We rent sorting robots to parcel carriers for their peak seasons, and the carriers' crews use them hard.
We need a parcel sorting robot with a tilting tray: it takes one parcel from a belt, drives to a chute and tips it in.

1. Volume: 200 a year.
2. Parcels: up to 8 kg and 300 x 250 mm. The belt puts the centre of large ones within 20 mm of the tray's middle, and of small ones within 100 mm.
3. Mass: at most 25 kg empty, for two people to lift.
4. Floor: dry, indoor and fenced, in cells of 750 mm with a Data Matrix code in the middle of each. The robot must turn on the spot inside one cell and cross steps of 3 mm.
5. Height: belts end 320 mm above the floor. The robot must pass under them with its tray level.
6. Speed: 2.5 m/s loaded, and a stop from there within 3 m.
7. Chutes: always on the robot's right, with rims 130 mm high. A parcel with a friction of 0.6 must leave by itself within 2 s of the robot's stop.
8. Energy: 4 hours of work on a charge. Our docks give 29.2 V and 12 A through two sprung contacts, one 20 mm above the other. They meet the robot's rear 105 mm right of its centreline, with their middle 48 mm above the floor.
9. Safety: contact ahead must cut the drives, anywhere across the robot's width. Each robot needs an emergency stop within reach from behind, and must show its state to someone ahead.
10. Service: a customer's crew must change a wheel or the battery in ten minutes with hexagon keys, and leave the tray on.
11. Maker: a small machine builder. It has no hardened mould tools, and two fitters assemble with hand tools.

---

**What the cell, the belt and the chute ask**

The 750 mm cell limits the corners of the tray, the belt limits its rim, and the chute limits how low its lip may hang when tipped. A friction of 0.6 needs a slope above 31 degrees. I take 42 degrees of travel from a rest position that leans 2.5 degrees to the closed left side, so the final slope is 39.5 degrees. A parcel then slides up to a friction of 0.82.

I size drives and structure for 20 kg of robot and 8 kg of parcel, 100 mm off the middle in any direction.

**Hinge the tray at its right edge**

A hinge under the middle is the obvious layout. The lip lies 255 mm from the middle, so even at 31 degrees it drops 131 mm, from 225 to 94 mm above the floor. That is below the chute's rim.

I put the hinge 152 mm to the right and 209 mm high. At full tilt the lip's underside is about 153 mm up, and its edge stands about 15 mm outside the body. The price is that the robot discharges to one side only, which the brief allows.

The tray is 4 mm ABS with raised ends, a wall on the left and an open right side. Its corners are cut back for the turning circle. Six bonded studs hold it to a 3 mm aluminium pan on two 15 mm arms, so the metal carries the parcel. Two ball bearings form the hinge, and two rubber pads hold up the left side of the level tray.

**A crank that rests near its dead centres**

A parcel 100 mm left of the middle is 252 mm from the hinge: 80 N x 0.252 m, plus some 4 N m for tray and carrier, is 24 N m. A 150 W motor with a 50:1 gearbox on the hinge itself gives 21 N m rated and would need a brake.

A 48 mm crank and a 123 mm rod do it instead. The rod meets the carrier 132 mm from the hinge. At mid-stroke its line passes 129 mm from the hinge, so the crank needs at most 24 x 48/129 = 9 N m. Level and tipped both lie within 14 degrees of a dead centre, where little torque holds the tray.

The motor is the wheels' 150 W servo with a 50:1 gearbox. It turns the crank 360 degrees a second, so the stroke of 161 degrees takes 0.45 s. The motor's peak would give over 50 N m, so the driver must hold it to the gearbox's 40. On a 14 mm shaft that loads the key to 40/0.007/(2 x 20) = 143 MPa, so the crank is C45 steel. Two inductive switches report the ends of the stroke.

**Four wheels on a floor with steps**

Two drive wheels on the middle axle let the robot turn on the spot. A single castor would leave it free to tip the other way, because most of its weight lies near the axle. With two castors on a rigid frame, a 3 mm step under the front one lifts both drive wheels by 3 x 181/316 = 1.7 mm.

So both drives and the front castor form one rocker, on a pivot 48 mm ahead of the axle, and the rear castor is fixed to the frame. There are no springs to tune. A 3 mm step under the drive wheels swings the rocker 1.8 degrees, and rubber stops end the swing at 2.5. Of a load over the axle, 181/229 goes to the pivot and 87/135 of that to the drive wheels, which is 51%.

**Wheel drives**

A 125 mm wheel at 3000/7 = 429 rpm runs at 2.8 m/s. A 10:1 gearbox would give only 2.0. Rated torque is 3.2 N m a wheel, or 2 x 3.2/0.0625 = 102 N. That brakes 28 kg at 3.7 m/s², and from 2.5 m/s the robot stops in 0.9 m. Each wheel sits straight on the gearbox shaft, whose bearings carry it; the gearbox is rated at 18 N m against a peak of 8.

Gearbox and motor are 130 mm long. The two drives leave 60 mm between them, and the 44 mm code reader looks down through the base plate there.

**Frame and covers for 200 a year**

A welded frame would need a jig and straightening. I use a 4 mm aluminium base plate with folded sills, four turned posts and a 4 mm deck, all laser-cut or turned and screwed together. Dowels place the pivot blocks, hinge blocks and reader. Each piece that goes onto a pair of dowels has one round hole and one slot, so an error in pitch can't jam it. Swing arms, hinge blocks and clevis are milled from 6061.

The nose, tail, side panels and tray are vacuum-formed ABS, which needs only simple moulds. Forming needs draft, so nose and tail meet the sides on planes that lean 17.5 degrees. Their level bellies then draw off the mould freely. Only the bumper and the wheel treads are moulded, in TPU, from soft tools.

**The nose: see first, then feel**

A soft bumper 18 mm deep can't stop 28 kg at 2.5 m/s. A distance sensor with 4 m of range must brake first. Behind the bumper's face, 1 mm back, lies a 180 mm safety edge that opens the drive contactor. A 3 mm steel beam and two braces lead a blow into the base plate. A T-shaped acrylic lens above shows the state in colour.

**Battery, dock and cables**

The dock's 29.2 V suits eight lithium iron phosphate cells: 25.6 V x 12 Ah = 307 Wh, or 77 W for 4 hours. Two nickel-plated copper strips, 60 x 12 mm, meet the dock's contacts, and a contactor keeps them dead elsewhere. The stop button, safety edge and radio stop receiver lie in series with the drive contactor's coil.

Cable bundles run in clips on deck and base plate, and the wheel motors' cables have slack at the rocker. None crosses the tray's hinge. One clip holds the reader's lead away from the crank.

**Assembly and service**

The base plate takes the rear castor, beam, reader, drivers and radio receiver. The rocker is built aside and lowered onto its dowels, then the posts and the finished deck follow. Nose, tail and roof come next. The tray hangs on two hinge pins, and a headless pin joins it to the rod from the tail's side. Wheels, skirts, side panels and battery go on last.

A wheel comes off sideways after five screws: two for the panel, two for the skirt and one on the shaft. The battery slides out through the tail after four door screws and two strap screws.

**Check against the brief**

- Volume and maker: 200 a year need no hardened mould. Met. Hand tools can't set clinch nuts, studs or standoffs, so the sheets must come with them fitted.
- Parcel: 8 kg and 300 x 250 mm fit the flat floor, about 390 mm long, also 20 mm off the middle. Met. Small ones 100 mm to the left lie flat up to about 140 mm; their size has to be asked.
- Mass: 20 kg by estimate. A sum piece by piece comes nearer 22, also under 25. To be weighed.
- Cell: the tray sweeps a circle of about 667 mm, within 750. Met.
- Steps: 1.8 of 2.5 degrees used at 3 mm. Met.
- Height: 279 mm empty, under belts at 320. Met.
- Speed: 2.8 m/s against 2.5. Met.
- Stop: 0.9 m with a centred parcel. With 8 kg lying 100 mm forward, rated braking lifts the rear castor. Ramped to keep it down, the stop grows to an estimated 2.8 m, too close to the limit to count as met. It has to be worked out again for 22 kg, then tested.
- Chute: the lip, 153 mm up, clears the 130 mm rim. Tilt and slide take about 1.1 s of the 2 s by calculation. The time, and the gap to the rim, are to be tested; the buyer must say how far off the rim stands.
- Run time: an estimated 61 W uses 244 Wh of 307. To be tested.
- Dock: strips 105 mm to the right and 48 mm up match both contacts. But the tail's lean sets the lower one 6 mm deeper, and the tray overhangs them by 48 mm. Whether the dock allows that is a question to the buyer.
- Contact ahead: missed. The safety edge covers only the middle 180 mm of a body 456 mm wide. The tray's end also stands less than 3 mm behind the bumper's face, so a tall obstacle may meet the tray before the edge responds. Bumper and edge must span body and tray along the tray's cut corners, pass the body's right side only above the chutes' rims, and stand further ahead of the tray than the edge needs to respond. That lead has to be worked out; the cell leaves (750 - 667)/2 = 41 mm round the tray for it.
- Emergency stop: on the tail, 24 mm in from the tray's end and some 55 mm below it, within reach from behind. Met, though the tray hides it from straight above.
- State lamp: a lit T, 62 mm wide, faces ahead. Met.
- Service: hexagon keys are enough, and the tray stays on. Met. Ten minutes for each job: to be tested.

Some weak spots stay open. An empty robot has about 65 N on each drive wheel and slips at 65 x 0.6 x 0.0625 = 2.4 N m, below rated torque, so the controller must limit it. A parcel off to one side turns the robot as it speeds up or brakes, and the controller must steer against that. Near level the crank's lever on the rod shrinks to about 7 mm, so peak torque against a jammed tray would give 40/0.007 = 5,700 N; the controller must hold the rod to its mid-stroke peak of 830 N there. The gap under the tray and the rod's 14 mm slot are no finger guard, and the belly is open round the wheels, so the robot belongs behind its fence. For a crew that steps inside, I can't accept this, so each robot carries a radio stop receiver behind its left panel, whose ABS lets the signal in. When the gate's transmitter falls silent, the receiver opens the drive contactor's coil circuit and the drivers' enable line, so a welded contactor alone can't keep the robot moving.

The transmitter and a gate lock go with each floor's robots and are fitted to its fence; neither is in the model yet. A request to enter silences the transmitter, and the lock then holds until the slowest robot and tray stand still. That time, from 2.5 m/s with 8 kg aboard, and the radio's reach are to be tested. The transmitter starts again only with the gate shut and its key back in place, and the crew takes that key inside. Each entry halts the whole floor.

The model below still has the short safety edge. I won't release it until the wider bumper and edge are drawn in.

design.py (build123d, millimetres) builds the pieces and their assembly, and ends with product, the parts list, where each made piece names the folder of its shop programs. Its other words: bodies: what moves as one, the first standing still; joins: how the copies of a body hold; joints: a tree, each at 0 in the pose drawn; loose: taken away before the rest moves; stops: copies that meet at the end of a range; loops: pins that close a linkage; couples: gears, screws, belts and cables; rolls: how it runs on the floor; cables: drawn only; order: each copy with the way it comes from, and how far; show: about six seconds of the product at work; along: threaded on before the wire is fixed; carries: the load of its use; yearly: how many are made in a year; spec: the ratings, loads, sizes and flows of such a product; drives: what moves each axis; tools: tool points with their payload; unit: two parts of one bought reducer or screw. Part 1 of 3:

FILE: design.py
"""Parcel sorting robot with a tray that tips to its right. The nose points to -x; the origin lies on the floor under the axle."""
import math
from functools import cache

from build123d import *


LOW = (Align.CENTER, Align.CENTER, Align.MIN)
HIGH = (Align.CENTER, Align.CENTER, Align.MAX)
SIDES = (-1, 1)
CLEAR = {3: 3.4, 4: 4.5, 5: 5.5, 6: 6.6, 8: 9}  # clearance holes, ISO 273
PITCH = {3: 0.5, 4: 0.7, 5: 0.8, 6: 1, 8: 1.25, 10: 1.5}
SUNK = {4: 9, 5: 11.2}  # countersinks for ISO 10642
CLINCH_HOLE = {4: 5.4, 5: 6.4, 6: 8.7}
STANDOFF_HOLE = {3: 4.2, 4: 7.1}
DOWEL_D, DOWEL_L = 4, 10  # ISO 2338 m6, in reamed holes
DOWEL_SLOT = 5  # the second dowel of a pair stands in a slot this long that points at the first
LEAD_IN = 0.5
EDGE_BREAK = 0.3  # on the base plate's cut edges
PILOT = 2.3  # for 2.9 tapping screws

# Body. Nose and tail are stacks of arches that lean outward by RAKE; a row is
# (distance from the seam plane, blend, corners as (half width, height over the floor, blend)).
ROOF_Z = 197
WALL = 3
GAP = 1  # between covers
RAKE = 17.5
SEAM_X = 150  # where the seam plane meets the floor
BELLY_Z = 15
BAND_DEPTH, FASCIA_DEPTH, BUMPER_DEPTH, TAIL_DEPTH = 50, 80, 98, 55
BROW = 0.59  # fall of the band's top per mm of depth
SEAM_ARCH = [(186, ROOF_Z, 21), (224, 56, 18), (211, BELLY_Z, 7)]
BAND_ROWS = [(0, 0, SEAM_ARCH), (BAND_DEPTH, 6, [(137, ROOF_Z - BROW * BAND_DEPTH, 17), (177, 56, 18), (188, BELLY_Z, 7)])]
TAIL_ROWS = [(0, 0, SEAM_ARCH), (TAIL_DEPTH, 7, [(146, ROOF_Z - BROW * TAIL_DEPTH, 17), (180, 56, 18), (184, BELLY_Z, 7)])]
FASCIA_WALL = 2
FASCIA_ROWS = [
    (BAND_DEPTH, 0, [(133, 164, 15), (184, 17, 7)]),
    (56, 2.5, [(131, 161, 14), (182, 17, 7)]),
    (63, 3, [(110, 128, 10), (176, 17.5, 7)]),
    (FASCIA_DEPTH, 5, [(104, 96, 11), (165, 18, 7)]),
]
BUMPER_WALL = 3
BUMPER_ROWS = [(FASCIA_DEPTH, 0, [(102, 94, 11), (160, 20, 9)]), (BUMPER_DEPTH, 5, [(99, 67, 9), (116, 21, 9)])]
BUMPER_HOLLOW = [(FASCIA_DEPTH - 1, 0, [(98, 91, 9), (151, 23, 8)]), (BUMPER_DEPTH - BUMPER_WALL, 3, [(96, 67, 7), (114, 24, 7)])]
NOTCH_Y, NOTCH_W, NOTCH_Z = (-99, -33, 33, 99), 20, 39
BUMPER_SCREW_Z = 33  # at the bottom of the notches
SLOT_L, SLOT_W, SLOT_Z = 24, 4, 56
BUMPER_BOSS = (66, 74, 6)  # (half width, height, diameter)
EDGE, EDGE_Z, EDGE_LEAD, EDGE_HOLE = (180, 15, 14), 56, 84, 5  # safety edge, 1 mm behind the bumper's soft face
BELLY_NOTCH = [(84, 19), (84, -12)]  # clears the castor
BAND_WINDOW = [(100, 160), (128, 60), (128, 19), *BELLY_NOTCH]  # (half width, height) behind the fascia
WINDOW_R = 8
BELLY_SCREW = (176, 152)
TIP_RELIEF = 6  # holes in the nose band's belly under the tips of the floor screws
ROOF_SCREW_END, ROOF_SCREW_SIDE = (170, 55), (120, 128)  # under the tray
RIB_T, RIB_TAB = 10, 10  # ribs and cleats that are bonded into the covers
RIB_X, RIB_FORK, RIB_JAW, RIB_PLAY = 120, 22, 9, 0.3  # a side panel's ribs fork over the deck's edge
RIB_NOTCH, RIB_FOOT, PEG_Y = 29, 14, 195  # their feet pass notches in the sill, and a screw from below pegs each
DOOR, DOOR_Z, DOOR_R, DOOR_SCREWS = (254, 78), 115, 7, (242, 44)  # in the tail, before battery and fuses
LEDGE, LEDGE_INSET, INSERT = (22, 60), 5, (5, 4, 6)  # bonded behind the door's opening, with brass inserts

# Status lamp and obstacle sensor
LENS_TOP_Z = 159
LENS_BAR, LENS_STEM, LENS_FOOT, LENS_BAR_H, LENS_H = 62, 31, 17, 7, 41
LENS_PROUD = 4.5
LENS_PLAY = 0.6
LENS_FLANGE = (62, 14, 8)  # bonded behind the fascia
LAMP_SCREW_PITCH, LAMP_DROP, LAMP_GAP = 50, 19, 3
LAMP_BOARD = (60, 30)
HOOD_FRONT, HOOD_W, HOOD_Z = -254, 32, (171, 193.5)
EYE = (11, 20, 11)  # time-of-flight sensor in the hood
EYE_Z = 184
HOOD_SCREW_X, HOOD_SCREW_Y, HOOD_CABLE = -232, 10, 6

# Side panels: sections from the seam inward, each corner as (distance from the seam, half width, height, blend)
ROOF_HALF = 170
PANEL_RIM = (222, 44)
PANEL_CORNER = 20
PANEL_FIELD = [(37, 184, ROOF_Z, 15), (50, 221, 111, 2.5), (50, 225, 106, 2.5), (50, 225, 64, 2), (50, 228, 59, 2), (50, 228, 48, 4)]
PANEL_ROWS = [
    (0, [(-8, 184, ROOF_Z, 20), (-8, 206, 111, 2.5), (-8, 207, 106, 2.5), (-8, 221, 64, 2), (-8, 222, 59, 2), (-8, 225, 48, 4)]),
    (4, [(22, 194, ROOF_Z, 18), (22, 227, 111, 2.5), (22, 228, 106, 2.5), (22, 228, 64, 2), (22, 228, 59, 2), (22, 228, 48, 4)]),
    (2.5, [(29, 190, ROOF_Z, 17), (31, 224, 111, 2.5), (31, 225, 106, 2.5), (30, 225, 64, 2), (30, 228, 59, 2), (30, 228, 48, 4)]),
    (2.5, [(32, 189, ROOF_Z, 16), (42, 224, 111, 2.5), (42, 225, 106, 2.5), (42, 225, 64, 2), (42, 228, 59, 2), (42, 228, 48, 4)]),
    (2.5, PANEL_FIELD),
]
VENT_D, VENT_TOP_Z, VENT_STEP = 3, 159, 5.8
VENT_ROWS = [(12, 138, 14), (11, 139, 15), (10, 140, 16), (9.5, 141, 17), (9, 135, 17), (8, 128, 17), (7, 122, 17)]  # (first x, last x, holes)

# Tray, about the middle of its floor: rings from the floor outward, as (blend, corners (x, y, z, blend))
TRAY_WALL = 4
TRAY_RINGS = [
    (10, [(182, -182, 0, 14), (207, -134, 0, 14), (207, 186, 0, 8), (196, 234, 0, 6)]),
    (3.5, [(188, -206, 31, 10), (257, -139, 45, 8), (257, 191, 45, 8), (206, 242, 0, 8)]),
    (4, [(192, -214, 31, 12), (266, -143, 45, 10), (266, 195, 45, 10), (211, 250, 0, 10)]),
    (3, [(198, -228, 17, 16), (280, -149, 31, 14), (280, 201, 31, 14), (218, 264, -14, 14)]),
    (0, [(204, -243, -30, 20), (302, -158, -30, 18), (302, 210, -30, 18), (221, 270, -30, 18)]),
]
TRAY_OUTLINE, TRAY_CORNER = [(194, -219), (271, -145), (271, 197), (214, 255)], 20
LEAN = 2.5  # at rest the tray leans toward its closed side
HINGE_Y, HINGE_Z = 152, 209
TRAY_RISE = 23  # floor over the hinge
PARCEL, PARCEL_AT, PARCEL_TURN = (140, 100, 95), (108, 73), -16

# Chassis
SHEET, PLATE = 2, 4
BASE_Z = BELLY_Z + WALL
FLOOR = BASE_Z + PLATE
PLATE_BEND = 5
SILL_Y, SILL_LEAN, SILL_H = 209, 14, 41  # the base plate's sides are folded up
TONGUE = [(155, 192), (200, 166)]  # its ends reach into nose and tail
WHEEL_HOLE_X, WHEEL_HOLE_Y, SILL_NOTCH = 58, 169, 67  # open through the sill, so that a wheel slides off its shaft
VIEW_HOLE = 64  # for the code reader
SKIRT_HALF, SKIRT_Z, SKIRT_KNEE, SKIRT_CORNER, SKIRT_T = 64, 9, 23, 14, 3
SKIRT_EAR, SKIRT_SCREW = (86, 13), (77, 33.5)  # its ears bridge the notch, behind the side panel
POST_D, POST_AT, POST_THREAD = 16, (140, 150), 14
DECK_Z, DECK_SIZE = 182, (400, 340)
DECK_TOP = DECK_Z + PLATE
DECK_WINDOW_AT, DECK_WINDOW = (105, 0), (72, 140)  # saves weight
LIP, LIP_SLIT = (18, 86, 1.5), 14  # two rubber lips narrow the roof's slot to a slit for the rod and its nut
BEAM_T, BEAM_HALF, BEAM_TOP, BEAM_HEEL, BEAM_NOTCH = 3, 118, 50, -186, (-214, 84)
BEAM_SCREWS = [(-193, s * y) for s in SIDES for y in (93, 109)]
BEAM_RISER = (78, 66)  # (half width, height) behind the safety edge
BRACE_Y, BRACE_T, BRACE_SCREWS, BRACE_END, BRACE_RISE = 70, 15, (-184, -138), 12, (12, 20)  # lead a blow from the beam into the base plate

# Castors, 50 x 20 with a 60 x 60 plate
CASTOR_X, CASTOR_H, CASTOR_D, CASTOR_W, CASTOR_TRAIL = 158, 70, 50, 20, 23
CASTOR_PLATE, CASTOR_HOLES, CASTOR_HUB, CASTOR_RACE = 60, 48, 25, 40
CASTOR_ROOM = 51  # radius kept clear
HAT_L, HAT_FOOT, HAT_SCREWS = 76, 78, (48, 136)  # bracket over the rear castor

# Wheel drives; z of a drive's own coordinates runs outward from the gearbox's face
WHEEL_D, WHEEL_W, TREAD_T = 125, 30, 6
AXLE_Z = WHEEL_D / 2
DRIVE_Y = 160
RIM_FROM, RIM_WALL, HUB_D, HUB_HOLES = 12, 4, 28, (6, 22, 34)  # (count, diameter, radius)
RIM_RIB, RIM_NOTCH = (8, 2), (12, 8, 1.8)  # a notched rib locks the tread both ways: (width, height), (count, diameter, depth)
FRAME, PILOT_D, BOLT_CIRCLE, SHAFT_D = 60, 50, 70, 14  # 60 frame servo flange
WHEEL_BOX, TILT_BOX = (62, 5, 20), (78, 5, 28)  # gearbox (length, shoulder, shaft)
WHEEL_WASHER = (22, 5.3, 3)  # spans the bore of a hub or of the crank
WHEEL_RATIO, TILT_RATIO = 7, 50
MOTOR_L, MOTOR_D, MOTOR_FLANGE, MOTOR_SHAFT = 68, 56, 8, (9, 20)
HUB_SCREW = (7.5, 3, 9)  # clamps the motor's shaft: (off the axis, off the slit, from the motor's face)
KEY_W, KEY_DEPTH, KEYWAY_TO = 5, 3, 9.3  # DIN 6885

# Rocker. Both swing arms and the front castor swing as one beam on a low pivot, and the rear castor is fixed to the frame:
# all four wheels keep to the floor without springs, the drive wheels take their share of any load, and the body can't roll.
PIVOT_X, PIVOT_Z, PIVOT_D, PIVOT_L = -48, 39, 10, 30
SWING = 2.5  # follows a hump or dip of 4 mm
ARM_Z, ARM_HALF, ARM_X, ARM_CORNER = (-7, 9), 33, (-114, 38), 3
ARM_INSIDE = DRIVE_Y + ARM_Z[0]
PIN_SEAT, BUSH = 2.5, (12, 7, 18, 1)  # the pin's shoulder stands in a bored seat; bush (outside, length, flange, its thickness)
PIVOT_BLOCK, PIVOT_SCREWS, FOOT_THREAD = (34, 25, 29), (22, 12), 14
PIVOT_Y = ARM_INSIDE - (PIVOT_L - PIN_SEAT) / 2
BAR_X, BAR, BAR_DOWELS, BAR_DOWEL_L, BAR_THREAD = -91, (30, 15), 21, 16, 17  # cross bar
BOOM, BOOM_SCREWS = (116, 70, 8), (16, 52)  # reaches from the cross bar over the front castor
BUFFER, BUFFER_REACH, BUFFER_Y = (16, 13.4, 5), 54, 160  # rubber stops under the arms, before and behind the pivot

# Tilt drive: a crank and rod that stand near a dead centre at both ends of the stroke
TILT = 42
CRANK_Y, CRANK_Z, CRANK_R, ROD_L, ROD_X = -3, 136, 48, 123, -35
CRANK_L, CRANK_T, CRANK_HUB, CRANK_EYE = 34, 12, 16, 9  # the arm lies at the far end of a long hub
CRANK_RECESS, BALL_BOSS = 23, (12, 3)
FLAG_TURN, FLAG_R, FLAG_W, FLAG_ROOT = 120, 42, 12, 8.5  # only the flag passes the two inductive switches: the arm stays 18 from them
FLAG_Z, FLAG_T = 10, 4  # from the gearbox's face
ANGLE = (80, 45, 8)  # motor bracket
ANGLE_HALF, ANGLE_SCREWS = 54, (80, 18, 37)
EYE_D, EYE_W, BALL_D, BALL_W, ROD_END_L = 22, 9, 16, 12, 36  # M8 rod end
ROD_D, ROD_IN, ROD_THREAD = 10, 13, 22
TILT_FACE = ROD_X - BALL_W / 2 - BALL_BOSS[1] - CRANK_L - TILT_BOX[1]
SWITCH_L, SWITCH_GAP = 42, 1.2
DECK_SLOT_AT, DECK_SLOT = (ROD_X - 5, -13), (46, 66)  # until it is pinned, the rod leans on this slot's end, close to its place
ROOF_SLOT_AT, ROOF_SLOT = (ROD_X, 0), (20, 68)  # for the rod alone: the roof covers the crank

# Carrier, about its hinge
PAN_TOP, PAN_T = 16.5, 3
PAN_UNDER = PAN_TOP - PAN_T
PAN_HALF, PAN_Y, PAN_LIP, RAIL_HALF = 198, (-294, -28), 13.5, 191
PAN_WINDOWS = [((0, -215), (100, 90)), ((0, -70), (100, 44))]
EYE_WINDOW = (16, 26)  # over the rod's upper eye
TRAY_STUDS = [(s * 150, y) for s in SIDES for y in (-255, -152, -50)]
STUD_BASE = (20, TRAY_RISE - TRAY_WALL - PAN_TOP)
LEVER_X, LEVER_T, LEVER_L, LEVER_EYE = 72.5, 15, 286, 10  # carrier arms
SADDLE_Z, SADDLE_Y = TRAY_RISE - TRAY_WALL - 0.3, PAN_Y[1] + 2  # they prop the tray over the hinge
LEVER_SCREWS = (-45, -155, -205)
PAD_Y, PAD_D, PAD_H = -125, 15, 15
LIFT_PIN = (-132, 5)
LIFT_Y, LIFT_BAR = -108, (25, 12)  # lift bar across the arms
LIFT_SCREW_PITCH, LIFT_THREAD = 14, 12
CLEVIS_W, CLEVIS_GAP, CLEVIS_L, CLEVIS_WEB, CLEVIS_LOW, CLEVIS_LEDGE = 37, 13, 34, 12, -2.5, 8
CLEVIS_R, CLEVIS_SCREW_PITCH = 4.5, 24
CLEVIS_PIN, PIN_TIP, PIN_RELIEF, PIN_SOCKET = (8, 25), (6, 11), (4.6, 2), (4, 5)  # each (across, long); the shank is h7 bar
PIN_WAY, PIN_NOTCH = 8.5, 10  # through carrier arm and pan: the headless clevis pin rides straight in on its key
HINGE_X, BLOCK_T, BLOCK_R, BLOCK_SCREWS = 95, 14, 17, 22
BEARING = (12, 28, 8)  # 6001
BLOCK_LIP, BLOCK_BORE, BLOCK_THREAD = 4, 23, 7.5
BLOCK_SEAT = BEARING[1] - 0.02  # N7
BLOCK_TOE = (10, 7)  # under the roof, with two dowels
HINGE_REACH = HINGE_X - BLOCK_T / 2 + BLOCK_LIP - LEVER_X - LEVER_T / 2  # from arm to bearing; the pins' heads locate the tray

# Battery and electrics
BATTERY, BATTERY_X, BATTERY_Z, BATTERY_PLAY = (170, 160, 68), 121, 82, 0.5  # slides out through the tail
CRADLE_HALF = BATTERY[1] / 2 + BATTERY_PLAY + SHEET
CRADLE_FLANGE, CRADLE_LIP, CRADLE_SCREWS = 98, (90, 20), (130, 182)  # hangs under the deck
STRAP_Z, STRAP_HALF, STRAP_H, STRAP_LEG, STRAP_SCREWS = 107, 102, 18, 12, 186
HOLD_DOWN_X, HOLD_DOWN, HOLD_DOWN_FOOT, HOLD_DOWN_SCREWS = 105, (86, 44), 20, (112, 24)
PAD_L, FOAM, FOAM_FITTED = 120, 6, 4
READER, READER_Z, READER_SCREWS, READER_EYE = (44, 44, 34), 80, 32, 26
READER_FOOT, READER_LEG, READER_FOOT_SCREWS, READER_DOWELS = -70, -40, [(-52, -12), (-52, 12)], [(-63, -16), (-63, 16)]
DRIVER, DRIVER_SCREWS, DRIVER_AT, TILT_DRIVER_AT = (62, 50, 24), 72, (-143, 111), (-150, 95)
CONTACTOR, CONTACTOR_SCREWS, CONTACTOR_AT = (36, 34, 42), 46, (100, 111)
RECEIVER, RECEIVER_SCREWS, RECEIVER_AT = (44, 40, 56), 54, (92, -151)  # radio stop; its top stands above the sill, behind the left panel
FUSE, FUSE_SCREWS, FUSE_AT = (50, 22, 18), 36, (172, 140)  # (x, z) on the cradle's left wall; its fuse faces the door
BUS, BUS_SCREWS, BUS_AT = (64, 36, 20), 78, (158, 136)  # likewise on the right wall
BLADE = (6, 4, 14)  # what stands out of a blade fuse
CLIP_BAND, CLIP_REACH, BUNDLE_D = (10, 1.2), 8, 12  # P-clips: (width, thickness); from the bundle's side to the screw
DECK_CLIP_AT, FLOOR_CLIP_X, FLOOR_CLIP_Y = (55, 140), (66, 86), 40
READER_CLIP_AT, READER_LEAD = (5, -80), 4  # a P-clip under the deck keeps the code reader's lead out of the crank's way
BOARD, BOARD_T, BOARD_R, BOARD_SCREWS, STANDOFF_L = (76, 140), 1.6, 3, (60, 82), 20
BOARDS_AT = [(-124, -101), (24, -133)]  # main board and power board hang under the deck, behind the left panel
MAIN_SOCKETS = {"left driver": (-28, -62), "lamp": (-14, -62), "sensor": (0, -62), "right driver": (14, -62), "tilt driver": (28, -62),
                "link": (-21, 62), "reader": (2, 62), "tipped": (15, 62), "level": (28, 62)}
POWER_SOCKETS = {"edge": (-26, -62), "link": (10, -62), "charge coil": (-28, 62), "drive coil": (-16, 62), "stop": (-2, 62), "battery": (10.5, 62), "supply": (26, 62), "radio": (-26, 26)}
LAMP_SOCKET = (17, -8)  # the plug comes from below
STOP_AT, STOP_HOLE = (232, 118), 16.2  # on the tail's brow: it faces up, and stays inside the body's outline
MAIN_SWITCH_AT, MAIN_SWITCH_HOLE, MAIN_SWITCH_SCREWS = (-105, 48), (32, 16), 42  # low, where the tail overhangs it
CHARGE_AT, CHARGE_BOSS, CHARGE_FLANGE, CHARGE_R = (105, 48), (70, 38), (92, 48, 6), 6
STRIP, STRIP_PITCH, STRIP_STUDS, STRIP_STUD_L, STRIP_SUNK = (60, 12, 2), 20, 40, 20, 2.5
STRIP_POCKET = (STRIP[0] + 0.6, STRIP[1] + 0.6, 3.3)
TERMINAL, TERMINAL_HOLE, TERMINAL_BORE = (8, 12, 2), 8.2, 4.2  # a brass sleeve takes each nut's pressure: (shank, flange, its thickness)
TERMINAL_L, TERMINAL_EDGE = CHARGE_FLANGE[2] + WALL - STRIP_SUNK, 0.3


# ---------------------------------------------------------------- Covers

def eased(before, corner, after, blend):
    """The control points of a blend round a corner."""
    a, b = (corner + (p - corner) * min(blend / (p - corner).length, 0.46) for p in (before, after))
    return [a, corner, b]


def inward(net, wall, past):
    """The control net one wall further in. An open end stays flat, and reaches on by past."""
    count, middle = len(net[0]), sum((p for ring in net for p in ring), Vector()) / (len(net) * len(net[0]))
    normals = [[[((ring[(j + b) % count] - p) * b).cross((net[i + a][j] - p) * a).normalized() for a in SIDES if 0 <= i + a < len(net) for b in SIDES]
                for j, p in enumerate(ring)] for i, ring in enumerate(net)]
    way = -math.copysign(wall, sum(n[0].dot(p - middle) for ring, row in zip(net, normals) for p, n in zip(ring, row)))
    mitre = lambda ns: (m := sum(ns, Vector())) * (len(ns) / m.dot(m))
    moved = [[p + mitre(ns) * way for p, ns in zip(ring, row)] for ring, row in zip(net, normals)]
    for end, near in ((0, 1), (-1, -2)):
        a, b, c = net[end][1], net[end][count // 3 + 1], net[end][-2]
        normal = (b - a).cross(c - a).normalized()
        if abs(rise := normal.dot(a - net[near][1])) > 1e-6:
            level = normal.dot(a) + math.copysign(past, rise)
            moved[end] = [q + (p - q) * ((level - normal.dot(q)) / normal.dot(p - q)) for p, q in zip(moved[end], moved[near])]
    return moved


def skin(rings, wall=0, past=1):
    """A faceted loft through rings (blend, [(corner, blend), ...]) with every crease blended. With wall: the room inside it."""
    rounded = [[p for k, (corner, blend) in enumerate(ring) for p in eased(ring[k - 1][0], corner, ring[(k + 1) % len(ring)][0], blend)] for _, ring in rings]
    net = [rounded[0]]
    for k in range(1, len(rings) - 1):
        net += [list(row) for row in zip(*(eased(*line, rings[k][0]) for line in zip(*rounded[k - 1:k + 2])))]
    net.append(rounded[-1])
    net = [ring + ring[:1] for ring in (inward(net, wall, past) if wall else net)]
    around = [s for k in range(0, len(net[0]) - 1, 3) for s in (slice(k, k + 3), slice(k + 2, k + 4))]
    along = [s for k in range(0, len(net) - 1, 3) for s in (slice(k, k + 2), slice(k + 1, k + 4))][:-1]
    faces = [Face(Wire([Edge.make_bezier(*ring[s]) if len(ring[s]) > 2 else Edge.make_line(*ring[s]) for s in around])) for ring in (net[0], net[-1])]
    for patch in ([ring[s] for ring in net[t]] for t in along for s in around):
        a, b, c, d = patch[0][0], patch[0][-1], patch[-1][-1], patch[-1][0]
        flat = len(patch) == len(patch[0]) == 2 and abs((b - a).cross(d - a).normalized().dot(c - a)) < 1e-8
        faces.append(Face(Wire.make_polygon([a, b, c, d])) if flat else Face.make_bezier_surface(patch))
    return Solid(Shell(faces))


def capped(rings):
    """Closes the last ring with a flat face."""
    middle = sum((p for p, _ in rings[-1][1]), Vector()) / len(rings[-1][1])
    return [*rings, (0, [((middle + p) / 2, blend / 2) for p, blend in rings[-1][1]])]


def sin(degrees):
    return math.sin(math.radians(degrees))


def cos(degrees):
    return math.cos(math.radians(degrees))


def seam_x(z):
    return SEAM_X + z * sin(RAKE) / cos(RAKE)


def raked(y, z, depth):
    """A point of nose or tail in their own coordinates: across, up the seam plane, and out from it."""
    return Vector(y, (z + depth * sin(RAKE)) / cos(RAKE), depth)


def arches(rows):
    return capped([(blend, [(raked(s * y, z, depth), b) for s in (1, -1) for y, z, b in corners[::s]]) for depth, blend, corners in rows])


def both_halves(half):
    """An outline that is symmetric about its second axis."""
    return [(s * a, b) for s in (1, -1) for a, b in half[::s]]


NOSE = Plane((-SEAM_X, 0, 0), (0, -1, 0), (-cos(RAKE), 0, -sin(RAKE)))
TAIL = Plane((SEAM_X, 0, 0), (0, 1, 0), (cos(RAKE), 0, -sin(RAKE)))
BAND_OPENING = both_halves([(y, raked(y, z, BAND_DEPTH).Y) for y, z in BAND_WINDOW])
TAIL_OPENING = both_halves([(y, raked(y, z, TAIL_DEPTH).Y) for y, z in BELLY_NOTCH])
TAIL_HOLES = {name: tuple(raked(*place, TAIL_DEPTH))[:2] for name, place in (("door", (0, DOOR_Z)), ("switch", MAIN_SWITCH_AT), ("charge", CHARGE_AT))}
BELLY_HOLES, NOSE_RELIEFS = (
    [Plane(NOSE.to_local_coords(Vector(-abs(x), s * y, BELLY_Z)), z_dir=(0, -cos(RAKE), sin(RAKE))) for x, y in places if y > 0 for s in SIDES]
    for places in ([BELLY_SCREW], [*BEAM_SCREWS, (DRIVER_AT[0] - DRIVER_SCREWS / 2, DRIVER_AT[1])]))
BROW_WAY = (NOSE.from_local_coords(raked(0, ROOF_Z - BROW, 1)) - NOSE.from_local_coords(raked(0, ROOF_Z, 0))).normalized()
brow = lambda x: Vector(-seam_x(ROOF_Z), 0, ROOF_Z) + BROW_WAY * ((x + seam_x(ROOF_Z)) / BROW_WAY.X)
HOOD_SEAT = Plane(brow(HOOD_SCREW_X), (0, -1, 0), (BROW_WAY.Z, 0, -BROW_WAY.X))
STOP_SEAT = Plane((STOP_AT[0], STOP_AT[1], brow(-STOP_AT[0]).Z), (0, 1, 0), (-BROW_WAY.Z, 0, -BROW_WAY.X))
HOOD_HOLES = [(-HOOD_SCREW_Y, 0), (HOOD_SCREW_Y, 0)]
FACET_TOP, FACET_FOOT = (raked(0, corners[0][1], depth) for depth, _, corners in FASCIA_ROWS[1:3])
FACET_UP = (FACET_TOP - FACET_FOOT).normalized()
LENS_SEAT = Plane(FACET_TOP - FACET_UP * (FASCIA_ROWS[1][2][0][1] - LENS_TOP_Z + 1), (1, 0, 0), Vector(1, 0, 0).cross(FACET_UP)).offset(-FASCIA_WALL)
LENS_OUTLINE = both_halves([(LENS_BAR / 2, 0), (LENS_BAR / 2 - 2, -LENS_BAR_H), (LENS_STEM / 2, -LENS_BAR_H), (LENS_FOOT / 2, -LENS_H)])
LENS_WINDOW = [(x, LENS_SEAT.from_local_coords((x, y, FASCIA_WALL / 2)).Y) for x, y in LENS_OUTLINE]
BUMPER_SCREWS = [tuple(raked(y, BUMPER_SCREW_Z, FASCIA_DEPTH))[:2] for y in NOTCH_Y]
BUMPER_BOSSES = [tuple(raked(s * BUMPER_BOSS[0], BUMPER_BOSS[1], FASCIA_DEPTH))[:2] for s in SIDES]
EDGE_AT, EDGE_LEAD_AT = (tuple(raked(y, EDGE_Z, FASCIA_DEPTH))[:2] for y in (0, EDGE_LEAD))
PANEL_UP = Vector(0, ROOF_HALF - PANEL_RIM[0], ROOF_Z - PANEL_RIM[1])
PANEL = Plane((0, *PANEL_RIM), (-1, 0, 0), Vector(-1, 0, 0).cross(PANEL_UP))
FIELD_UP = Vector(0, PANEL_FIELD[0][1] - PANEL_FIELD[1][1], PANEL_FIELD[0][2] - PANEL_FIELD[1][2])
VENTS = [PANEL.to_local_coords(Vector(s * (first + k * (last - first) / (holes - 1)), *PANEL_FIELD[1][1:3]) + FIELD_UP * ((VENT_TOP_Z - row * VENT_STEP - PANEL_FIELD[1][2]) / FIELD_UP.Z))
         for s in SIDES for row, (first, last, holes) in enumerate(VENT_ROWS) for k in range(holes)]
PANEL_OUTLINE = both_halves([(seam_x(z) - GAP, PANEL.to_local_coords(Vector(0, y, z)).Y) for y, z in ((ROOF_HALF - 20, ROOF_Z), (186, 184), PANEL_RIM)])
PANEL_OUTLINE[2:4] = [(x, -0.5) for x, _ in PANEL_OUTLINE[2:4]]


def panel_rings():
    back = lambda corners: [(corners[0][0], ROOF_HALF - 35, ROOF_Z, 9), *corners, (corners[-1][0], PANEL_RIM[0] - 24, PANEL_RIM[1] - 16, 9)]
    return [(blend, [(PANEL.to_local_coords(Vector(s * (seam_x(z) - inset), y, z)), b) for inset, y, z, b in back(corners)])
            for s in (1, -1) for blend, corners in PANEL_ROWS[::s]]


def tray_rings():
    return capped([(blend, [(Vector(s * x, y, z), b) for s in (1, -1) for x, y, z, b in corners[::s]]) for blend, corners in TRAY_RINGS[::-1]])


def outline(points, radius):
    """A polygon with round corners; radius may be a list, with 0 for a sharp corner."""
    radii = radius if isinstance(radius, list) else [radius] * len(points)
    face = Face(Wire.make_polygon([(*p, 0) for p in points]))
    for point, r in zip(points, radii):
        if r:
            face = face.fillet_2d(r, [face.vertices().sort_by_distance((*point, 0))[0]])
    return face if face.normal_at().Z > 0 else -face


def shell(rings, wall):
    return skin(rings) - skin(rings, wall)


def make_nose_band():
    with BuildPart() as band:
        add(shell(arches(BAND_ROWS), WALL))
        with BuildSketch():
            add(outline(BAND_OPENING, WINDOW_R))
        extrude(amount=BAND_DEPTH, mode=Mode.SUBTRACT)
        with Locations(*BELLY_HOLES):
            Hole(CLEAR[4] / 2, WALL + 1)
        with Locations(*NOSE_RELIEFS):
            Hole(TIP_RELIEF / 2, WALL + 1)
        with Locations(NOSE.location.inverse() * HOOD_SEAT.location):
            Hole(HOOD_CABLE / 2, WALL + 1)
            with Locations(*HOOD_HOLES):
                Hole(CLEAR[3] / 2, WALL + 1)
    return band.part


def tail_windows():
    """Round the door, the charging block and the main switch's rocker."""
    shapes = {"door": RectangleRounded(DOOR[0] + 2 * GAP, DOOR[1] + 2 * GAP, DOOR_R + GAP, mode=Mode.PRIVATE),
              "charge": RectangleRounded(CHARGE_BOSS[0] + GAP, CHARGE_BOSS[1] + GAP, CHARGE_R + GAP / 2, mode=Mode.PRIVATE),
              "switch": SlotOverall(*MAIN_SWITCH_HOLE, mode=Mode.PRIVATE)}
    return {name: Pos(*TAIL_HOLES[name]) * shape.face() for name, shape in shapes.items()}


def make_tail_cover():
    windows = list(tail_windows().values())
    with BuildPart() as tail:
        add(shell(arches(TAIL_ROWS), WALL))
        with BuildSketch():
            add(outline(TAIL_OPENING, WINDOW_R))
            add(windows)
            with Locations(*pair(MAIN_SWITCH_SCREWS, TAIL_HOLES["switch"])):
                Circle(CLEAR[3] / 2)
        extrude(amount=TAIL_DEPTH, mode=Mode.SUBTRACT)
        with Locations(*BELLY_HOLES):
            Hole(CLEAR[4] / 2, WALL + 1)
        with Locations(TAIL.location.inverse() * STOP_SEAT.location):
            Hole(STOP_HOLE / 2, WALL + 1)
    return tail.part


def make_door():
    with BuildPart() as door:
        with BuildSketch():
            RectangleRounded(*DOOR, DOOR_R)
            with Locations(*grid(*DOOR_SCREWS)):
                Circle(CLEAR[4] / 2, mode=Mode.SUBTRACT)
        extrude(amount=WALL)
    return door.part


def make_door_ledge():
    with BuildPart() as ledge:
        with BuildSketch():
            with Locations((-LEDGE_INSET, 0)):
                RectangleRounded(*LEDGE, 3, align=(Align.MIN, Align.CENTER))
            with Locations(*pair(DOOR_SCREWS[1], across=True)):
                Circle(INSERT[0] / 2, mode=Mode.SUBTRACT)
        extrude(amount=RIB_T)
    return ledge.part


def lens_window():
    return offset(outline(LENS_WINDOW, 2), LENS_PLAY).face()


def make_fascia():
    window = lens_window()
    with BuildPart() as fascia:
        add(shell(arches(FASCIA_ROWS), FASCIA_WALL))
        with BuildSketch():
            add(window)
            with Locations(*BUMPER_SCREWS):
                Circle(CLEAR[4] / 2)
            with Locations(*BUMPER_BOSSES):
                Circle(CLEAR[3] / 2)
            with Locations(EDGE_LEAD_AT):
                Circle(EDGE_HOLE / 2)
        extrude(amount=FASCIA_DEPTH, mode=Mode.SUBTRACT)
    return fascia.part


def notches(grow, floor):
    """The bumper's four notches down to a floor, with 2 degrees of draft."""
    with BuildPart() as block:
        with BuildSketch(Plane.XY.offset(BUMPER_DEPTH + 1)):
            with Locations(*[(y, raked(0, NOTCH_Z, FASCIA_DEPTH + BUMPER_WALL).Y + grow) for y in NOTCH_Y]):
                RectangleRounded(NOTCH_W + 2 * grow, 50, 4 + grow, align=(Align.CENTER, Align.MAX))
        extrude(amount=floor - BUMPER_DEPTH - 1, taper=2)
    return block.part


def bumper_room():
    """The hollow behind the bumper's face: it leaves the walls round the notches and two screw bosses."""
    with BuildPart() as room:
        add(skin(arches(BUMPER_HOLLOW)))
        add(notches(BUMPER_WALL, FASCIA_DEPTH - 2), mode=Mode.SUBTRACT)
        with Locations(*[(*p, FASCIA_DEPTH - 2) for p in BUMPER_BOSSES]):
            Cone(BUMPER_BOSS[2] / 2, BUMPER_BOSS[2] / 2 + 0.4, BUMPER_DEPTH - FASCIA_DEPTH + 2, align=LOW, mode=Mode.SUBTRACT)
    return room.part


def bumper_screw_holes():
    with BuildPart() as pins:
        with Locations(*[(*p, FASCIA_DEPTH) for p in BUMPER_SCREWS]):
            Cylinder(CLEAR[4] / 2, BUMPER_WALL, align=LOW)
        with Locations(*[(*p, FASCIA_DEPTH) for p in BUMPER_BOSSES]):
            Cylinder(PILOT / 2, 9, align=LOW)
    return pins.part


def make_bumper():
    with BuildPart() as bumper:
        add(skin(arches(BUMPER_ROWS)))
        add(bumper_room(), mode=Mode.SUBTRACT)
        add(notches(0, FASCIA_DEPTH + BUMPER_WALL), mode=Mode.SUBTRACT)
        with BuildSketch(Plane.XY.offset(BUMPER_DEPTH)):
            with Locations(tuple(raked(0, SLOT_Z, BUMPER_DEPTH))[:2]):
                SlotOverall(SLOT_L, SLOT_W)
        extrude(amount=-BUMPER_WALL / 2, mode=Mode.SUBTRACT)
        add(bumper_screw_holes(), mode=Mode.SUBTRACT)
    return bumper.part


def lens_back():
    """The T with a bar across its stem."""
    stem = lambda y: (LENS_STEM / 2 + (LENS_FOOT - LENS_STEM) / 2 * (-y - LENS_BAR_H) / (LENS_H - LENS_BAR_H), y)
    top, foot = LENS_FLANGE[1] / 2 - LAMP_DROP, -LENS_FLANGE[1] / 2 - LAMP_DROP
    return outline(both_halves([*LENS_OUTLINE[:3], stem(top), (LENS_FLANGE[0] / 2, top), (LENS_FLANGE[0] / 2, foot), stem(foot), LENS_OUTLINE[3]]), 2)


def make_lens():
    back = lens_back()
    with BuildPart() as lens:
        extrude(back, amount=LENS_FLANGE[2], dir=(0, 0, -1))
        with BuildSketch():
            add(outline(LENS_OUTLINE, 2))
        extrude(amount=LENS_PROUD)
        with Locations(*[(s * LAMP_SCREW_PITCH / 2, -LAMP_DROP) for s in SIDES]):
            Hole(3 / 2)
    return lens.part


def make_sensor_hood():
    with BuildPart() as hood:
        with Locations((HOOD_FRONT, 0, HOOD_Z[0])):
            Box(50, HOOD_W, HOOD_Z[1] - HOOD_Z[0], align=(Align.MIN, Align.CENTER, Align.MIN))
        fillet(hood.edges().group_by(Axis.Z)[-1] + hood.edges().filter_by(Axis.Z).group_by(Axis.X)[0], 1)
        split(bisect_by=HOOD_SEAT)
        with Locations((HOOD_FRONT, 0, EYE_Z)):
            Box(EYE[0], EYE[1] + 0.4, EYE[2] + 0.4, align=(Align.MIN, Align.CENTER, Align.CENTER), mode=Mode.SUBTRACT)
            Box(HOOD_SCREW_X - HOOD_FRONT + HOOD_CABLE / 2, HOOD_CABLE, EYE[2] - 2, align=(Align.MIN, Align.CENTER, Align.CENTER), mode=Mode.SUBTRACT)  # cable way
        with Locations(HOOD_SEAT), Locations(*HOOD_HOLES):
            Cylinder(PILOT / 2, 8, align=LOW, mode=Mode.SUBTRACT)
    return hood.part


def panel_outline():
    return outline(PANEL_OUTLINE, [0, 0, PANEL_CORNER, PANEL_CORNER, 0, 0])


@cache
def make_right_panel():
    with BuildPart() as panel:
        add(shell(panel_rings(), WALL))
        with BuildSketch():
            add(panel_outline())
        extrude(amount=40, mode=Mode.INTERSECT)
    return panel.part


def make_left_panel():
    with BuildPart() as panel:
        add(make_right_panel())
        with Locations(*VENTS):
            Hole(VENT_D / 2, WALL + 1)
    return panel.part


def make_roof():
    with BuildPart() as roof:
        with BuildSketch():
            Rectangle(2 * seam_x(ROOF_Z - WALL) - GAP, 2 * ROOF_HALF - GAP)
            with Locations(*[(s * HINGE_X, HINGE_Y + GAP) for s in SIDES]):
                Rectangle(BLOCK_T + 2 * GAP, 2 * BLOCK_R + 4 * GAP, mode=Mode.SUBTRACT)
            with Locations(ROOF_SLOT_AT):
                RectangleRounded(*ROOF_SLOT, 4, mode=Mode.SUBTRACT)
            with Locations(*PADS):
                Circle(PAD_D / 2 + GAP, mode=Mode.SUBTRACT)
            with Locations(*ROOF_SCREWS):
                Circle(CLEAR[4] / 2, mode=Mode.SUBTRACT)
        extrude(amount=WALL)
    return roof.part


def make_slot_lip():
    with BuildPart() as lip:
        with BuildSketch():
            RectangleRounded(*LIP[:2], 3)
        extrude(amount=LIP[2])
    return lip.part


def make_panel_rib():
    """Bonded into a side panel, which slides on level and comes off with the tray down."""
    _, (_, knee_y, knee_z, _), (_, low_y, _, _) = PANEL_FIELD[:3]
    field = lambda z, relief=0: (knee_y + FIELD_UP.Y * (z - knee_z) / FIELD_UP.Z - WALL * FIELD_UP.length / FIELD_UP.Z - relief, z)
    edge, top, jaw, back = DECK_SIZE[1] / 2, ROOF_Z - WALL - RIB_PLAY, DECK_Z - RIB_PLAY, low_y - WALL
    tip, toe = edge - RIB_FORK, PEG_Y - 8
    fork = [(tip, top), (tip, DECK_TOP + 1.5), (tip + 3, DECK_TOP), (edge, DECK_TOP), (edge, jaw), (tip + 3, jaw), (tip, jaw - 1.5), (tip, jaw - RIB_JAW)]
    foot = [(toe + 21, RIB_SOLE + RIB_FOOT), (toe, RIB_SOLE + RIB_FOOT), (toe, RIB_SOLE + 1.5), (toe + 3, RIB_SOLE), (back - 5, RIB_SOLE), (back, RIB_SOLE + 6)]
    with BuildPart() as rib:
        with BuildSketch():
            Polygon(*fork, field(165, 14), field(knee_z, 14), *foot, (back, 102), field(knee_z, 4), field(163, 4), field(165), field(182), (ROOF_HALF, top), align=None)
        extrude(amount=RIB_T, dir=(0, 0, 1))
        with Locations(Plane((PEG_Y, RIB_SOLE, RIB_T / 2), z_dir=(0, -1, 0))):
            Hole(CLEAR[5] / 2, RIB_FOOT)
    return rib.part


def make_cleat():
    """Bonded under the brow of nose and tail; its tab lies on the deck."""
    inside = HOOD_SEAT.offset(-WALL).origin
    under = lambda z: (-inside.X - BROW_WAY.X * (z - inside.Z) / BROW_WAY.Z, z)
    tip, roof = ROOF_SCREW_END[0] - RIB_TAB, ROOF_Z - WALL
    with BuildPart() as cleat:
        with BuildSketch():
            Polygon((tip, DECK_TOP), (DECK_SIZE[0] / 2 + 3, DECK_TOP), (under(175)[0] - 5, 168), under(175), under(roof), (tip, roof), align=None)
        extrude(amount=RIB_T, dir=(0, 0, 1))
        with Locations(Plane((ROOF_SCREW_END[0], roof, RIB_T / 2), z_dir=(0, 1, 0))):
            Hole(CLEAR[4] / 2, roof - DECK_TOP)
    return cleat.part


def tray_outline():
    return outline(both_halves(TRAY_OUTLINE), TRAY_CORNER)


def make_tray():
    with BuildPart() as tray:
        add(shell(tray_rings(), TRAY_WALL))
        with BuildSketch():
            add(tray_outline())
        extrude(amount=60, both=True, mode=Mode.INTERSECT)
    return tray.part



def grid(x, y, at=(0, 0)):
    return [(at[0] + a * x / 2, at[1] + b * y / 2) for a in SIDES for b in SIDES]


def pair(pitch, at=(0, 0), across=False):
    return [(at[0], at[1] + s * pitch / 2) if across else (at[0] + s * pitch / 2, at[1]) for s in SIDES]


def strip(points, thickness=SHEET, radius=SHEET):
    """The section of bent sheet that lies to the left of a line through the points."""
    line = [Vector(*p) for p in points]
    ways = [(b - a).normalized() for a, b in zip(line, line[1:])]
    lefts = [Vector(-w.Y, w.X) for w in (ways[0], *ways, ways[-1])]
    other = [p + (a + b) * (thickness / (1 + a.dot(b))) for p, a, b in zip(line, lefts, lefts[1:])]
    outer = [a.cross(b).Z > 0 for a, b in zip(ways, ways[1:])]
    radii = [0, *[radius + thickness * o for o in outer], 0, 0, *[radius + thickness * (not o) for o in outer[::-1]], 0]
    return outline([(p.X, p.Y) for p in line + other[::-1]], radii)


SILL = Plane((0, SILL_Y, BASE_Z), (-1, 0, 0), (0, cos(SILL_LEAN), -sin(SILL_LEAN)))
SILLS = [Rot(0, 0, 180) * SILL.location, SILL.location]
SKIRT_SCREWS = pair(2 * SKIRT_SCREW[0], (0, SKIRT_SCREW[1]))
RIB_SOLE = SILL.from_local_coords((0, RIB_NOTCH, -PLATE)).Z + RIB_PLAY
PEGS = grid(2 * RIB_X, 2 * PEG_Y)
POSTS = grid(2 * POST_AT[0], 2 * POST_AT[1])
PADS = pair(2 * LEVER_X, (0, PAD_Y))
ROOF_ENDS, ROOF_SIDES = (grid(2 * x, 2 * y) for x, y in (ROOF_SCREW_END, ROOF_SCREW_SIDE))
ROOF_SCREWS = ROOF_ENDS + ROOF_SIDES
BELLY_SCREWS = grid(*(2 * v for v in BELLY_SCREW))
HAT_FEET = grid(*HAT_SCREWS, (CASTOR_X, 0))
BLOCK_TAPS, BLOCK_PINS = ([grid(*PIVOT_SCREWS)[k] for k in diagonal] for diagonal in ((0, 3), (1, 2)))  # in a pivot block's foot
PIVOT_FEET, PIVOT_DOWELS = ([(PIVOT_X + x, s * PIVOT_Y + y) for s in SIDES for x, y in places] for places in (BLOCK_TAPS, BLOCK_PINS))
BUFFERS = grid(2 * BUFFER_REACH, 2 * BUFFER_Y, (PIVOT_X, 0))
BRACE_FEET = [(x, s * BRACE_Y) for s in SIDES for x in BRACE_SCREWS]
CRADLE_FEET = grid(*CRADLE_SCREWS, (BATTERY_X, 0))
HOLD_DOWN_FEET = grid(*HOLD_DOWN_SCREWS, (HOLD_DOWN_X, 0))
DRIVER_FEET = [p for s in SIDES for p in pair(DRIVER_SCREWS, (DRIVER_AT[0], s * DRIVER_AT[1]))]
CONTACTOR_FEET = [p for s in SIDES for p in pair(CONTACTOR_SCREWS, (CONTACTOR_AT[0], s * CONTACTOR_AT[1]))]
RECEIVER_FEET = pair(RECEIVER_SCREWS, RECEIVER_AT)
UNIT_FEET = pair(DRIVER_SCREWS, TILT_DRIVER_AT) + HOLD_DOWN_FEET
BOARD_FEET = [p for at in BOARDS_AT for p in grid(*BOARD_SCREWS[::-1], at)]
CLIP_SEATS = [*[Plane((s * DECK_CLIP_AT[0], DECK_CLIP_AT[1], DECK_Z), (0, 1, 0), (0, 0, -1)).location for s in SIDES],
              *[Plane((x, s * FLOOR_CLIP_Y, FLOOR), (way, 0, 0), (0, 0, 1)).location for way, x in zip(SIDES, FLOOR_CLIP_X) for s in SIDES]]
CLIP_SCREWS = [seat * Pos(BUNDLE_D / 2 + CLIP_REACH, 0, 2 * CLIP_BAND[1]) for seat in CLIP_SEATS]
CLIP_FEET = [tuple(screw.position)[:2] for screw in CLIP_SCREWS]
READER_CLIP = Plane((*READER_CLIP_AT, DECK_Z), (0, 1, 0), (0, 0, -1)).location
READER_CLIP_SCREW = READER_CLIP * Pos(READER_LEAD / 2 + CLIP_REACH, 0, 2 * CLIP_BAND[1])
BASE_TAPS, BASE_DOWELS = BEAM_SCREWS + READER_FOOT_SCREWS + DRIVER_FEET + CONTACTOR_FEET + RECEIVER_FEET + BELLY_SCREWS + CLIP_FEET[2:], PIVOT_DOWELS + READER_DOWELS
DECK_TAPS, DECK_NUTS = UNIT_FEET + CLIP_FEET[:2] + [tuple(READER_CLIP_SCREW.position)[:2]], ROOF_ENDS + PADS
BLOCK_FEET, DECK_DOWELS = (grid(2 * x, BLOCK_SCREWS, (0, HINGE_Y)) for x in (HINGE_X, HINGE_X - BLOCK_T / 2 - BLOCK_TOE[0] / 2))
ANGLE_FEET = [(TILT_FACE + ANGLE[2] - x, CRANK_Y + s * ANGLE_SCREWS[0] / 2) for x in ANGLE_SCREWS[1:] for s in SIDES]


def make_base_plate():
    sill = lambda up, out=0: tuple(SILL.from_local_coords((0, up, out)))[1:]
    root, half = 9, TONGUE[0][0]
    with BuildPart() as base:
        with BuildSketch(Plane.YZ):
            add(strip(both_halves([sill(root), sill(0)])[::-1], PLATE, PLATE_BEND))
        extrude(amount=half, both=True)
        with BuildSketch(Plane.YZ):
            for s in SIDES:
                add(outline([(s * y, z) for y, z in ((WHEEL_HOLE_Y, BELLY_Z), (WHEEL_HOLE_Y, FLOOR + 10), sill(root + 2, -2 * PLATE), sill(root + 2, 2), (SILL_Y + 4, BELLY_Z))], 0))
        extrude(amount=WHEEL_HOLE_X, both=True, mode=Mode.SUBTRACT)
        with BuildSketch(*SILLS):
            add(outline(both_halves([(seam_x(sill(SILL_H)[1]) - 0.5, SILL_H), (seam_x(sill(root + 3)[1]) - 0.5, root + 3), (half, root)]), 0))
            add(outline(both_halves([(SILL_NOTCH, SILL_H), (WHEEL_HOLE_X, root + 2), (WHEEL_HOLE_X, root)]), 0), mode=Mode.SUBTRACT)
            with Locations(*pair(2 * RIB_X, (0, RIB_NOTCH))):
                Rectangle(RIB_T + 2 * RIB_PLAY, SILL_H, align=(Align.CENTER, Align.MIN), mode=Mode.SUBTRACT)
            with Locations(*SKIRT_SCREWS):
                Circle(CLINCH_HOLE[4] / 2, mode=Mode.SUBTRACT)
        extrude(amount=-PLATE)
        with BuildSketch(Plane.XY.offset(BASE_Z)):
            for s in SIDES:
                add(outline([(s * x, y) for x, y in [*TONGUE, *[(x, -y) for x, y in TONGUE[::-1]]]], 0))
        extrude(amount=PLATE)
        with BuildSketch(Plane.XY.offset(BASE_Z)):
            RectangleRounded(VIEW_HOLE, VIEW_HOLE, 10)
            with Locations(*pair(2 * (CASTOR_X + CASTOR_ROOM))):
                SlotCenterToCenter(2 * CASTOR_ROOM, 2 * CASTOR_ROOM)
            for places, d in ((POSTS + PIVOT_FEET + BRACE_FEET, CLEAR[6]), (HAT_FEET, CLEAR[5]), (PEGS, 5), (BASE_TAPS, 4), (BASE_DOWELS, DOWEL_D)):
                with Locations(*places):
                    Circle(d / 2)
        extrude(amount=PLATE, mode=Mode.SUBTRACT)
    return base.part

def skirt_blank():
    top, knee = (tuple(SILL.from_local_coords((0, up, 0)))[1:] for up in (SKIRT_SCREW[1] + SKIRT_EAR[1] / 2, SKIRT_KNEE))
    with BuildPart() as skirt:
        with BuildSketch(Plane.YZ):
            add(strip([top, knee, (knee[0], SKIRT_Z)], SKIRT_T, SKIRT_T))
        extrude(amount=SKIRT_HALF, both=True)
        fillet(skirt.edges().filter_by(Axis.Y).group_by(Axis.Z)[0], SKIRT_CORNER)
        with BuildSketch(SILL):
            with Locations((0, SKIRT_SCREW[1])):
                RectangleRounded(2 * SKIRT_EAR[0], SKIRT_EAR[1], 3)
        extrude(amount=SKIRT_T)
    return skirt.part


def make_wheel_skirt():
    with BuildPart() as skirt:
        add(skirt_blank())
        with Locations(SILL.offset(SKIRT_T)), Locations(*SKIRT_SCREWS):
            CounterSinkHole(CLEAR[4] / 2, SUNK[4] / 2, SKIRT_T, 90)
    return skirt.part


def tapped(d, depth, *places):
    """Blind tapped holes against z of each place: the thread, and the core hole 2.5 pitches deeper."""
    with BuildPart() as holes:
        with Locations(*places):
            Cylinder(d / 2, depth, align=HIGH)
            Cylinder((d - PITCH[d]) / 2, depth + 2.5 * PITCH[d], align=HIGH)
    return holes.part


def facing(point, way):
    return Plane(Vector(point), z_dir=way).location


UP, DOWN = (0, 0, 1), (0, 0, -1)


def dowel_slot(first, second, grow=0):
    """The slot at the second dowel: its flanks clock the piece, and its length takes up any error of the dowels' pitch."""
    turn = math.degrees(math.atan2(second[1] - first[1], second[0] - first[0]))
    return (Location((*second, 0), (0, 0, turn)) * SlotOverall(DOWEL_SLOT + 2 * grow, DOWEL_D + 2 * grow, mode=Mode.PRIVATE)).face()


def dowel_seats(places, depth):
    """A reamed hole and a slot for two dowels that come from below, each with its lead-in."""
    slot, mouth = dowel_slot(*places), dowel_slot(*places, LEAD_IN)
    with BuildPart() as seats:
        with Locations(places[0]):
            Cylinder(DOWEL_D / 2, depth, align=LOW)
            Cone(DOWEL_D / 2 + LEAD_IN, DOWEL_D / 2, LEAD_IN, align=LOW)
        extrude(slot, amount=depth, dir=UP)
        extrude(mouth, amount=LEAD_IN, dir=UP, taper=45)
    return seats.part


def make_post():
    length = DECK_Z - FLOOR
    with BuildPart() as post:
        Cylinder(POST_D / 2, length, align=LOW)
        chamfer(post.edges().filter_by(GeomType.CIRCLE), LEAD_IN)
        add(tapped(6, POST_THREAD, facing((0, 0, length), UP), facing((0, 0, 0), DOWN)), mode=Mode.SUBTRACT)
    return post.part


def make_deck():
    with BuildPart() as deck:
        with BuildSketch():
            RectangleRounded(*DECK_SIZE, 12)
            for place, size in ((DECK_WINDOW_AT, DECK_WINDOW), (DECK_SLOT_AT, DECK_SLOT)):
                with Locations(place):
                    RectangleRounded(*size, 4, mode=Mode.SUBTRACT)
            for places, d in ((POSTS, CLEAR[6]), (BLOCK_FEET + ANGLE_FEET, CLEAR[5]), (CRADLE_FEET, CLEAR[4]), (DECK_NUTS, CLINCH_HOLE[4]),
                              (ROOF_SIDES, STANDOFF_HOLE[4]), (BOARD_FEET, STANDOFF_HOLE[3]), (DECK_TAPS, 4), (DECK_DOWELS, DOWEL_D)):
                with Locations(*places):
                    Circle(d / 2, mode=Mode.SUBTRACT)
        extrude(amount=PLATE)
    return deck.part


def make_castor_bracket():
    with BuildPart() as bracket:
        with BuildSketch(Plane.YZ):
            add(strip(both_halves([(HAT_FOOT, FLOOR), (CASTOR_ROOM + 1, FLOOR), (CASTOR_ROOM + 1, CASTOR_H)])[::-1]))
        extrude(amount=HAT_L / 2, both=True)
        with Locations(*grid(CASTOR_HOLES, CASTOR_HOLES)):
            Hole(CLINCH_HOLE[6] / 2)
        with Locations(*grid(*HAT_SCREWS)):
            Hole(CLINCH_HOLE[5] / 2)
    return bracket.part


BEAM_FACE = NOSE.offset(FASCIA_DEPTH - FASCIA_WALL)


def beam_face(z, behind=0):
    return -seam_x(z) - (FASCIA_DEPTH - FASCIA_WALL - behind) / cos(RAKE), z


def make_bumper_beam():
    riser = raked(0, BEAM_RISER[1], FASCIA_DEPTH - FASCIA_WALL).Y
    with BuildPart() as beam:
        with BuildSketch(Plane.XZ):
            add(strip([beam_face(BEAM_TOP), beam_face(FLOOR), (BEAM_HEEL, FLOOR)], BEAM_T, BEAM_T))
        extrude(amount=BEAM_HALF, both=True)
        with BuildSketch(BEAM_FACE):
            with Locations((0, riser)):
                RectangleRounded(2 * BEAM_RISER[0], 26, 4, align=(Align.CENTER, Align.MAX))
        extrude(amount=-BEAM_T)
        with BuildSketch(Plane.XY.offset(FLOOR)):
            with Locations((BEAM_HEEL, 0)):
                RectangleRounded(2 * (BEAM_HEEL - BEAM_NOTCH[0]), 2 * BEAM_NOTCH[1], 6)
            with Locations(*BEAM_SCREWS):
                Circle(CLEAR[4] / 2)
        extrude(amount=BEAM_T, mode=Mode.SUBTRACT)
        with Locations(BEAM_FACE), Locations(*BUMPER_SCREWS):
            Hole(CLINCH_HOLE[4] / 2, BEAM_T)
    return beam.part


def make_beam_brace():
    """Stands on the base plate and butts against the back of the beam."""
    top, toe, heel = beam_face(BEAM_RISER[1], BEAM_T), BRACE_SCREWS[0] - BRACE_END, BRACE_SCREWS[1] + BRACE_END
    with BuildPart() as brace:
        with BuildSketch():
            Polygon(top, beam_face(FLOOR + BRACE_RISE[0], BEAM_T), (toe, FLOOR), (heel, FLOOR), (heel, FLOOR + BRACE_RISE[1]), (top[0] + BRACE_END, top[1]), align=None)
        extrude(amount=BRACE_T, dir=UP)
        add(tapped(6, FOOT_THREAD, *[facing((x, FLOOR, BRACE_T / 2), (0, -1, 0)) for x in BRACE_SCREWS]), mode=Mode.SUBTRACT)
    return brace.part


BATTERY_ENDS = (BATTERY_X - BATTERY[0] / 2, BATTERY_X + BATTERY[0] / 2)
STRAP_X = BATTERY_ENDS[1] + FOAM_FITTED
STRAP_SEAT = Plane((STRAP_X, 0, STRAP_Z), (0, 1, 0), (1, 0, 0))
FUSE_SEAT, BUS_SEAT = (Plane((x, s * CRADLE_HALF, z), (1, 0, 0), (0, s, 0)).location for s, (x, z) in zip(SIDES, (FUSE_AT, BUS_AT)))
UNIT_STUDS = [*[FUSE_SEAT * Pos(*p) for p in pair(FUSE_SCREWS, across=True)], *[BUS_SEAT * Pos(*p) for p in pair(BUS_SCREWS)]]


def make_battery_cradle():
    """A trough with a lip at its front, and a tab for the strap on each wall."""
    (front, rear), under, inside = BATTERY_ENDS, BATTERY_Z - SHEET, CRADLE_HALF - SHEET
    with BuildPart() as cradle:
        with BuildSketch(Plane.YZ.offset(rear)):
            add(strip(both_halves([(CRADLE_FLANGE, DECK_Z - SHEET), (CRADLE_HALF, DECK_Z - SHEET), (CRADLE_HALF, under)])[::-1]))
        extrude(amount=front + SHEET - rear)
        with BuildSketch(Plane.XZ):
            add(strip([(front - SHEET, BATTERY_Z + CRADLE_LIP[1]), (front - SHEET, under), (front + 3 * SHEET, under)]))
        extrude(amount=CRADLE_LIP[0] / 2, both=True)
        with BuildSketch(Plane.XY.offset(STRAP_Z)):
            add(strip([(rear - SHEET, inside), (STRAP_X, inside), (STRAP_X, STRAP_HALF)]))
            mirror(about=Plane.XZ)
        extrude(amount=STRAP_H / 2, both=True)
        with Locations(*[(*p, DECK_Z) for p in CRADLE_FEET], *[STRAP_SEAT.location * Pos(*p) for p in pair(STRAP_SCREWS)]):
            Hole(CLINCH_HOLE[4] / 2, SHEET)
        with Locations(*UNIT_STUDS):
            Hole(4 / 2, SHEET)
    return cradle.part


HOLD_DOWN_Z = BATTERY_Z + BATTERY[2] + BATTERY_PLAY


def make_battery_stop():
    """Hangs under the deck and keeps the battery down."""
    half = HOLD_DOWN[0] / 2 + SHEET
    with BuildPart() as stop:
        with BuildSketch(Plane.XZ):
            add(strip(both_halves([(half + HOLD_DOWN_FOOT, DECK_Z - SHEET), (half, DECK_Z - SHEET), (half, HOLD_DOWN_Z)])[::-1]))
        extrude(amount=HOLD_DOWN[1] / 2, both=True)
        with Locations(*[(*p, DECK_Z) for p in grid(*HOLD_DOWN_SCREWS)]):
            Hole(CLEAR[4] / 2, SHEET)
    return stop.part


def make_battery_strap():
    """An angle across the cradle's mouth; its pad presses the battery against the lip."""
    with BuildPart() as strap:
        with BuildSketch(Plane.YZ):
            add(strip([(-STRAP_H / 2 - SHEET, STRAP_LEG), (-STRAP_H / 2 - SHEET, 0), (STRAP_H / 2, 0)]))
        extrude(amount=STRAP_HALF, both=True)
        with Locations(*pair(STRAP_SCREWS)):
            Hole(CLEAR[4] / 2)
    return strap.part


def make_battery_pad():
    with BuildPart() as pad:
        Box(PAD_L, STRAP_H - 4, FOAM, align=HIGH)
    return pad.part


def reader_blank():
    with BuildPart() as bracket:
        with BuildSketch(Plane.XZ):
            add(strip([(READER_FOOT, FLOOR), (READER_LEG, FLOOR), (READER_LEG, READER_Z - SHEET), (READER[0] / 2 + 2, READER_Z - SHEET)]))
        extrude(amount=READER[1] / 2, both=True)
        Hole(READER_EYE / 2)
        with Locations(*grid(READER_SCREWS, READER_SCREWS)):
            Hole(CLEAR[3] / 2)
        with Locations(*READER_FOOT_SCREWS):
            Hole(CLEAR[4] / 2)
    return bracket.part


def make_reader_bracket():
    blank, seats = reader_blank(), Pos(0, 0, FLOOR) * dowel_seats(READER_DOWELS, SHEET)
    with BuildPart() as bracket:
        add(blank)
        add(seats, mode=Mode.SUBTRACT)
    return bracket.part



FLANGE_HOLES = grid(BOLT_CIRCLE * sin(45), BOLT_CIRCLE * sin(45))


ARM_PIVOTS = pair(2 * (AXLE_Z - PIVOT_Z), (PIVOT_X, 0), across=True)  # one for each hand
ARM_DOWELS = pair(BAR_DOWELS, (BAR_X, 0))
BOOM_X = BAR_X + BAR[0] / 2 - BOOM[0] / 2
BOOM_FEET, BOOM_TAPS = grid(*BOOM_SCREWS, (BAR_X, 0)), grid(CASTOR_HOLES, CASTOR_HOLES, (-CASTOR_X, 0))
BAR_DOWEL_DEPTH, ARM_DOWEL_DEPTH, PIVOT_DOWEL_DEPTH = BAR_DOWEL_L / 2 + 2, BAR_DOWEL_L / 2 + 1, DOWEL_L - PLATE + 2


def arm_outline():
    return outline([(x, s * ARM_HALF) for s in SIDES for x in ARM_X[::s]], ARM_CORNER)
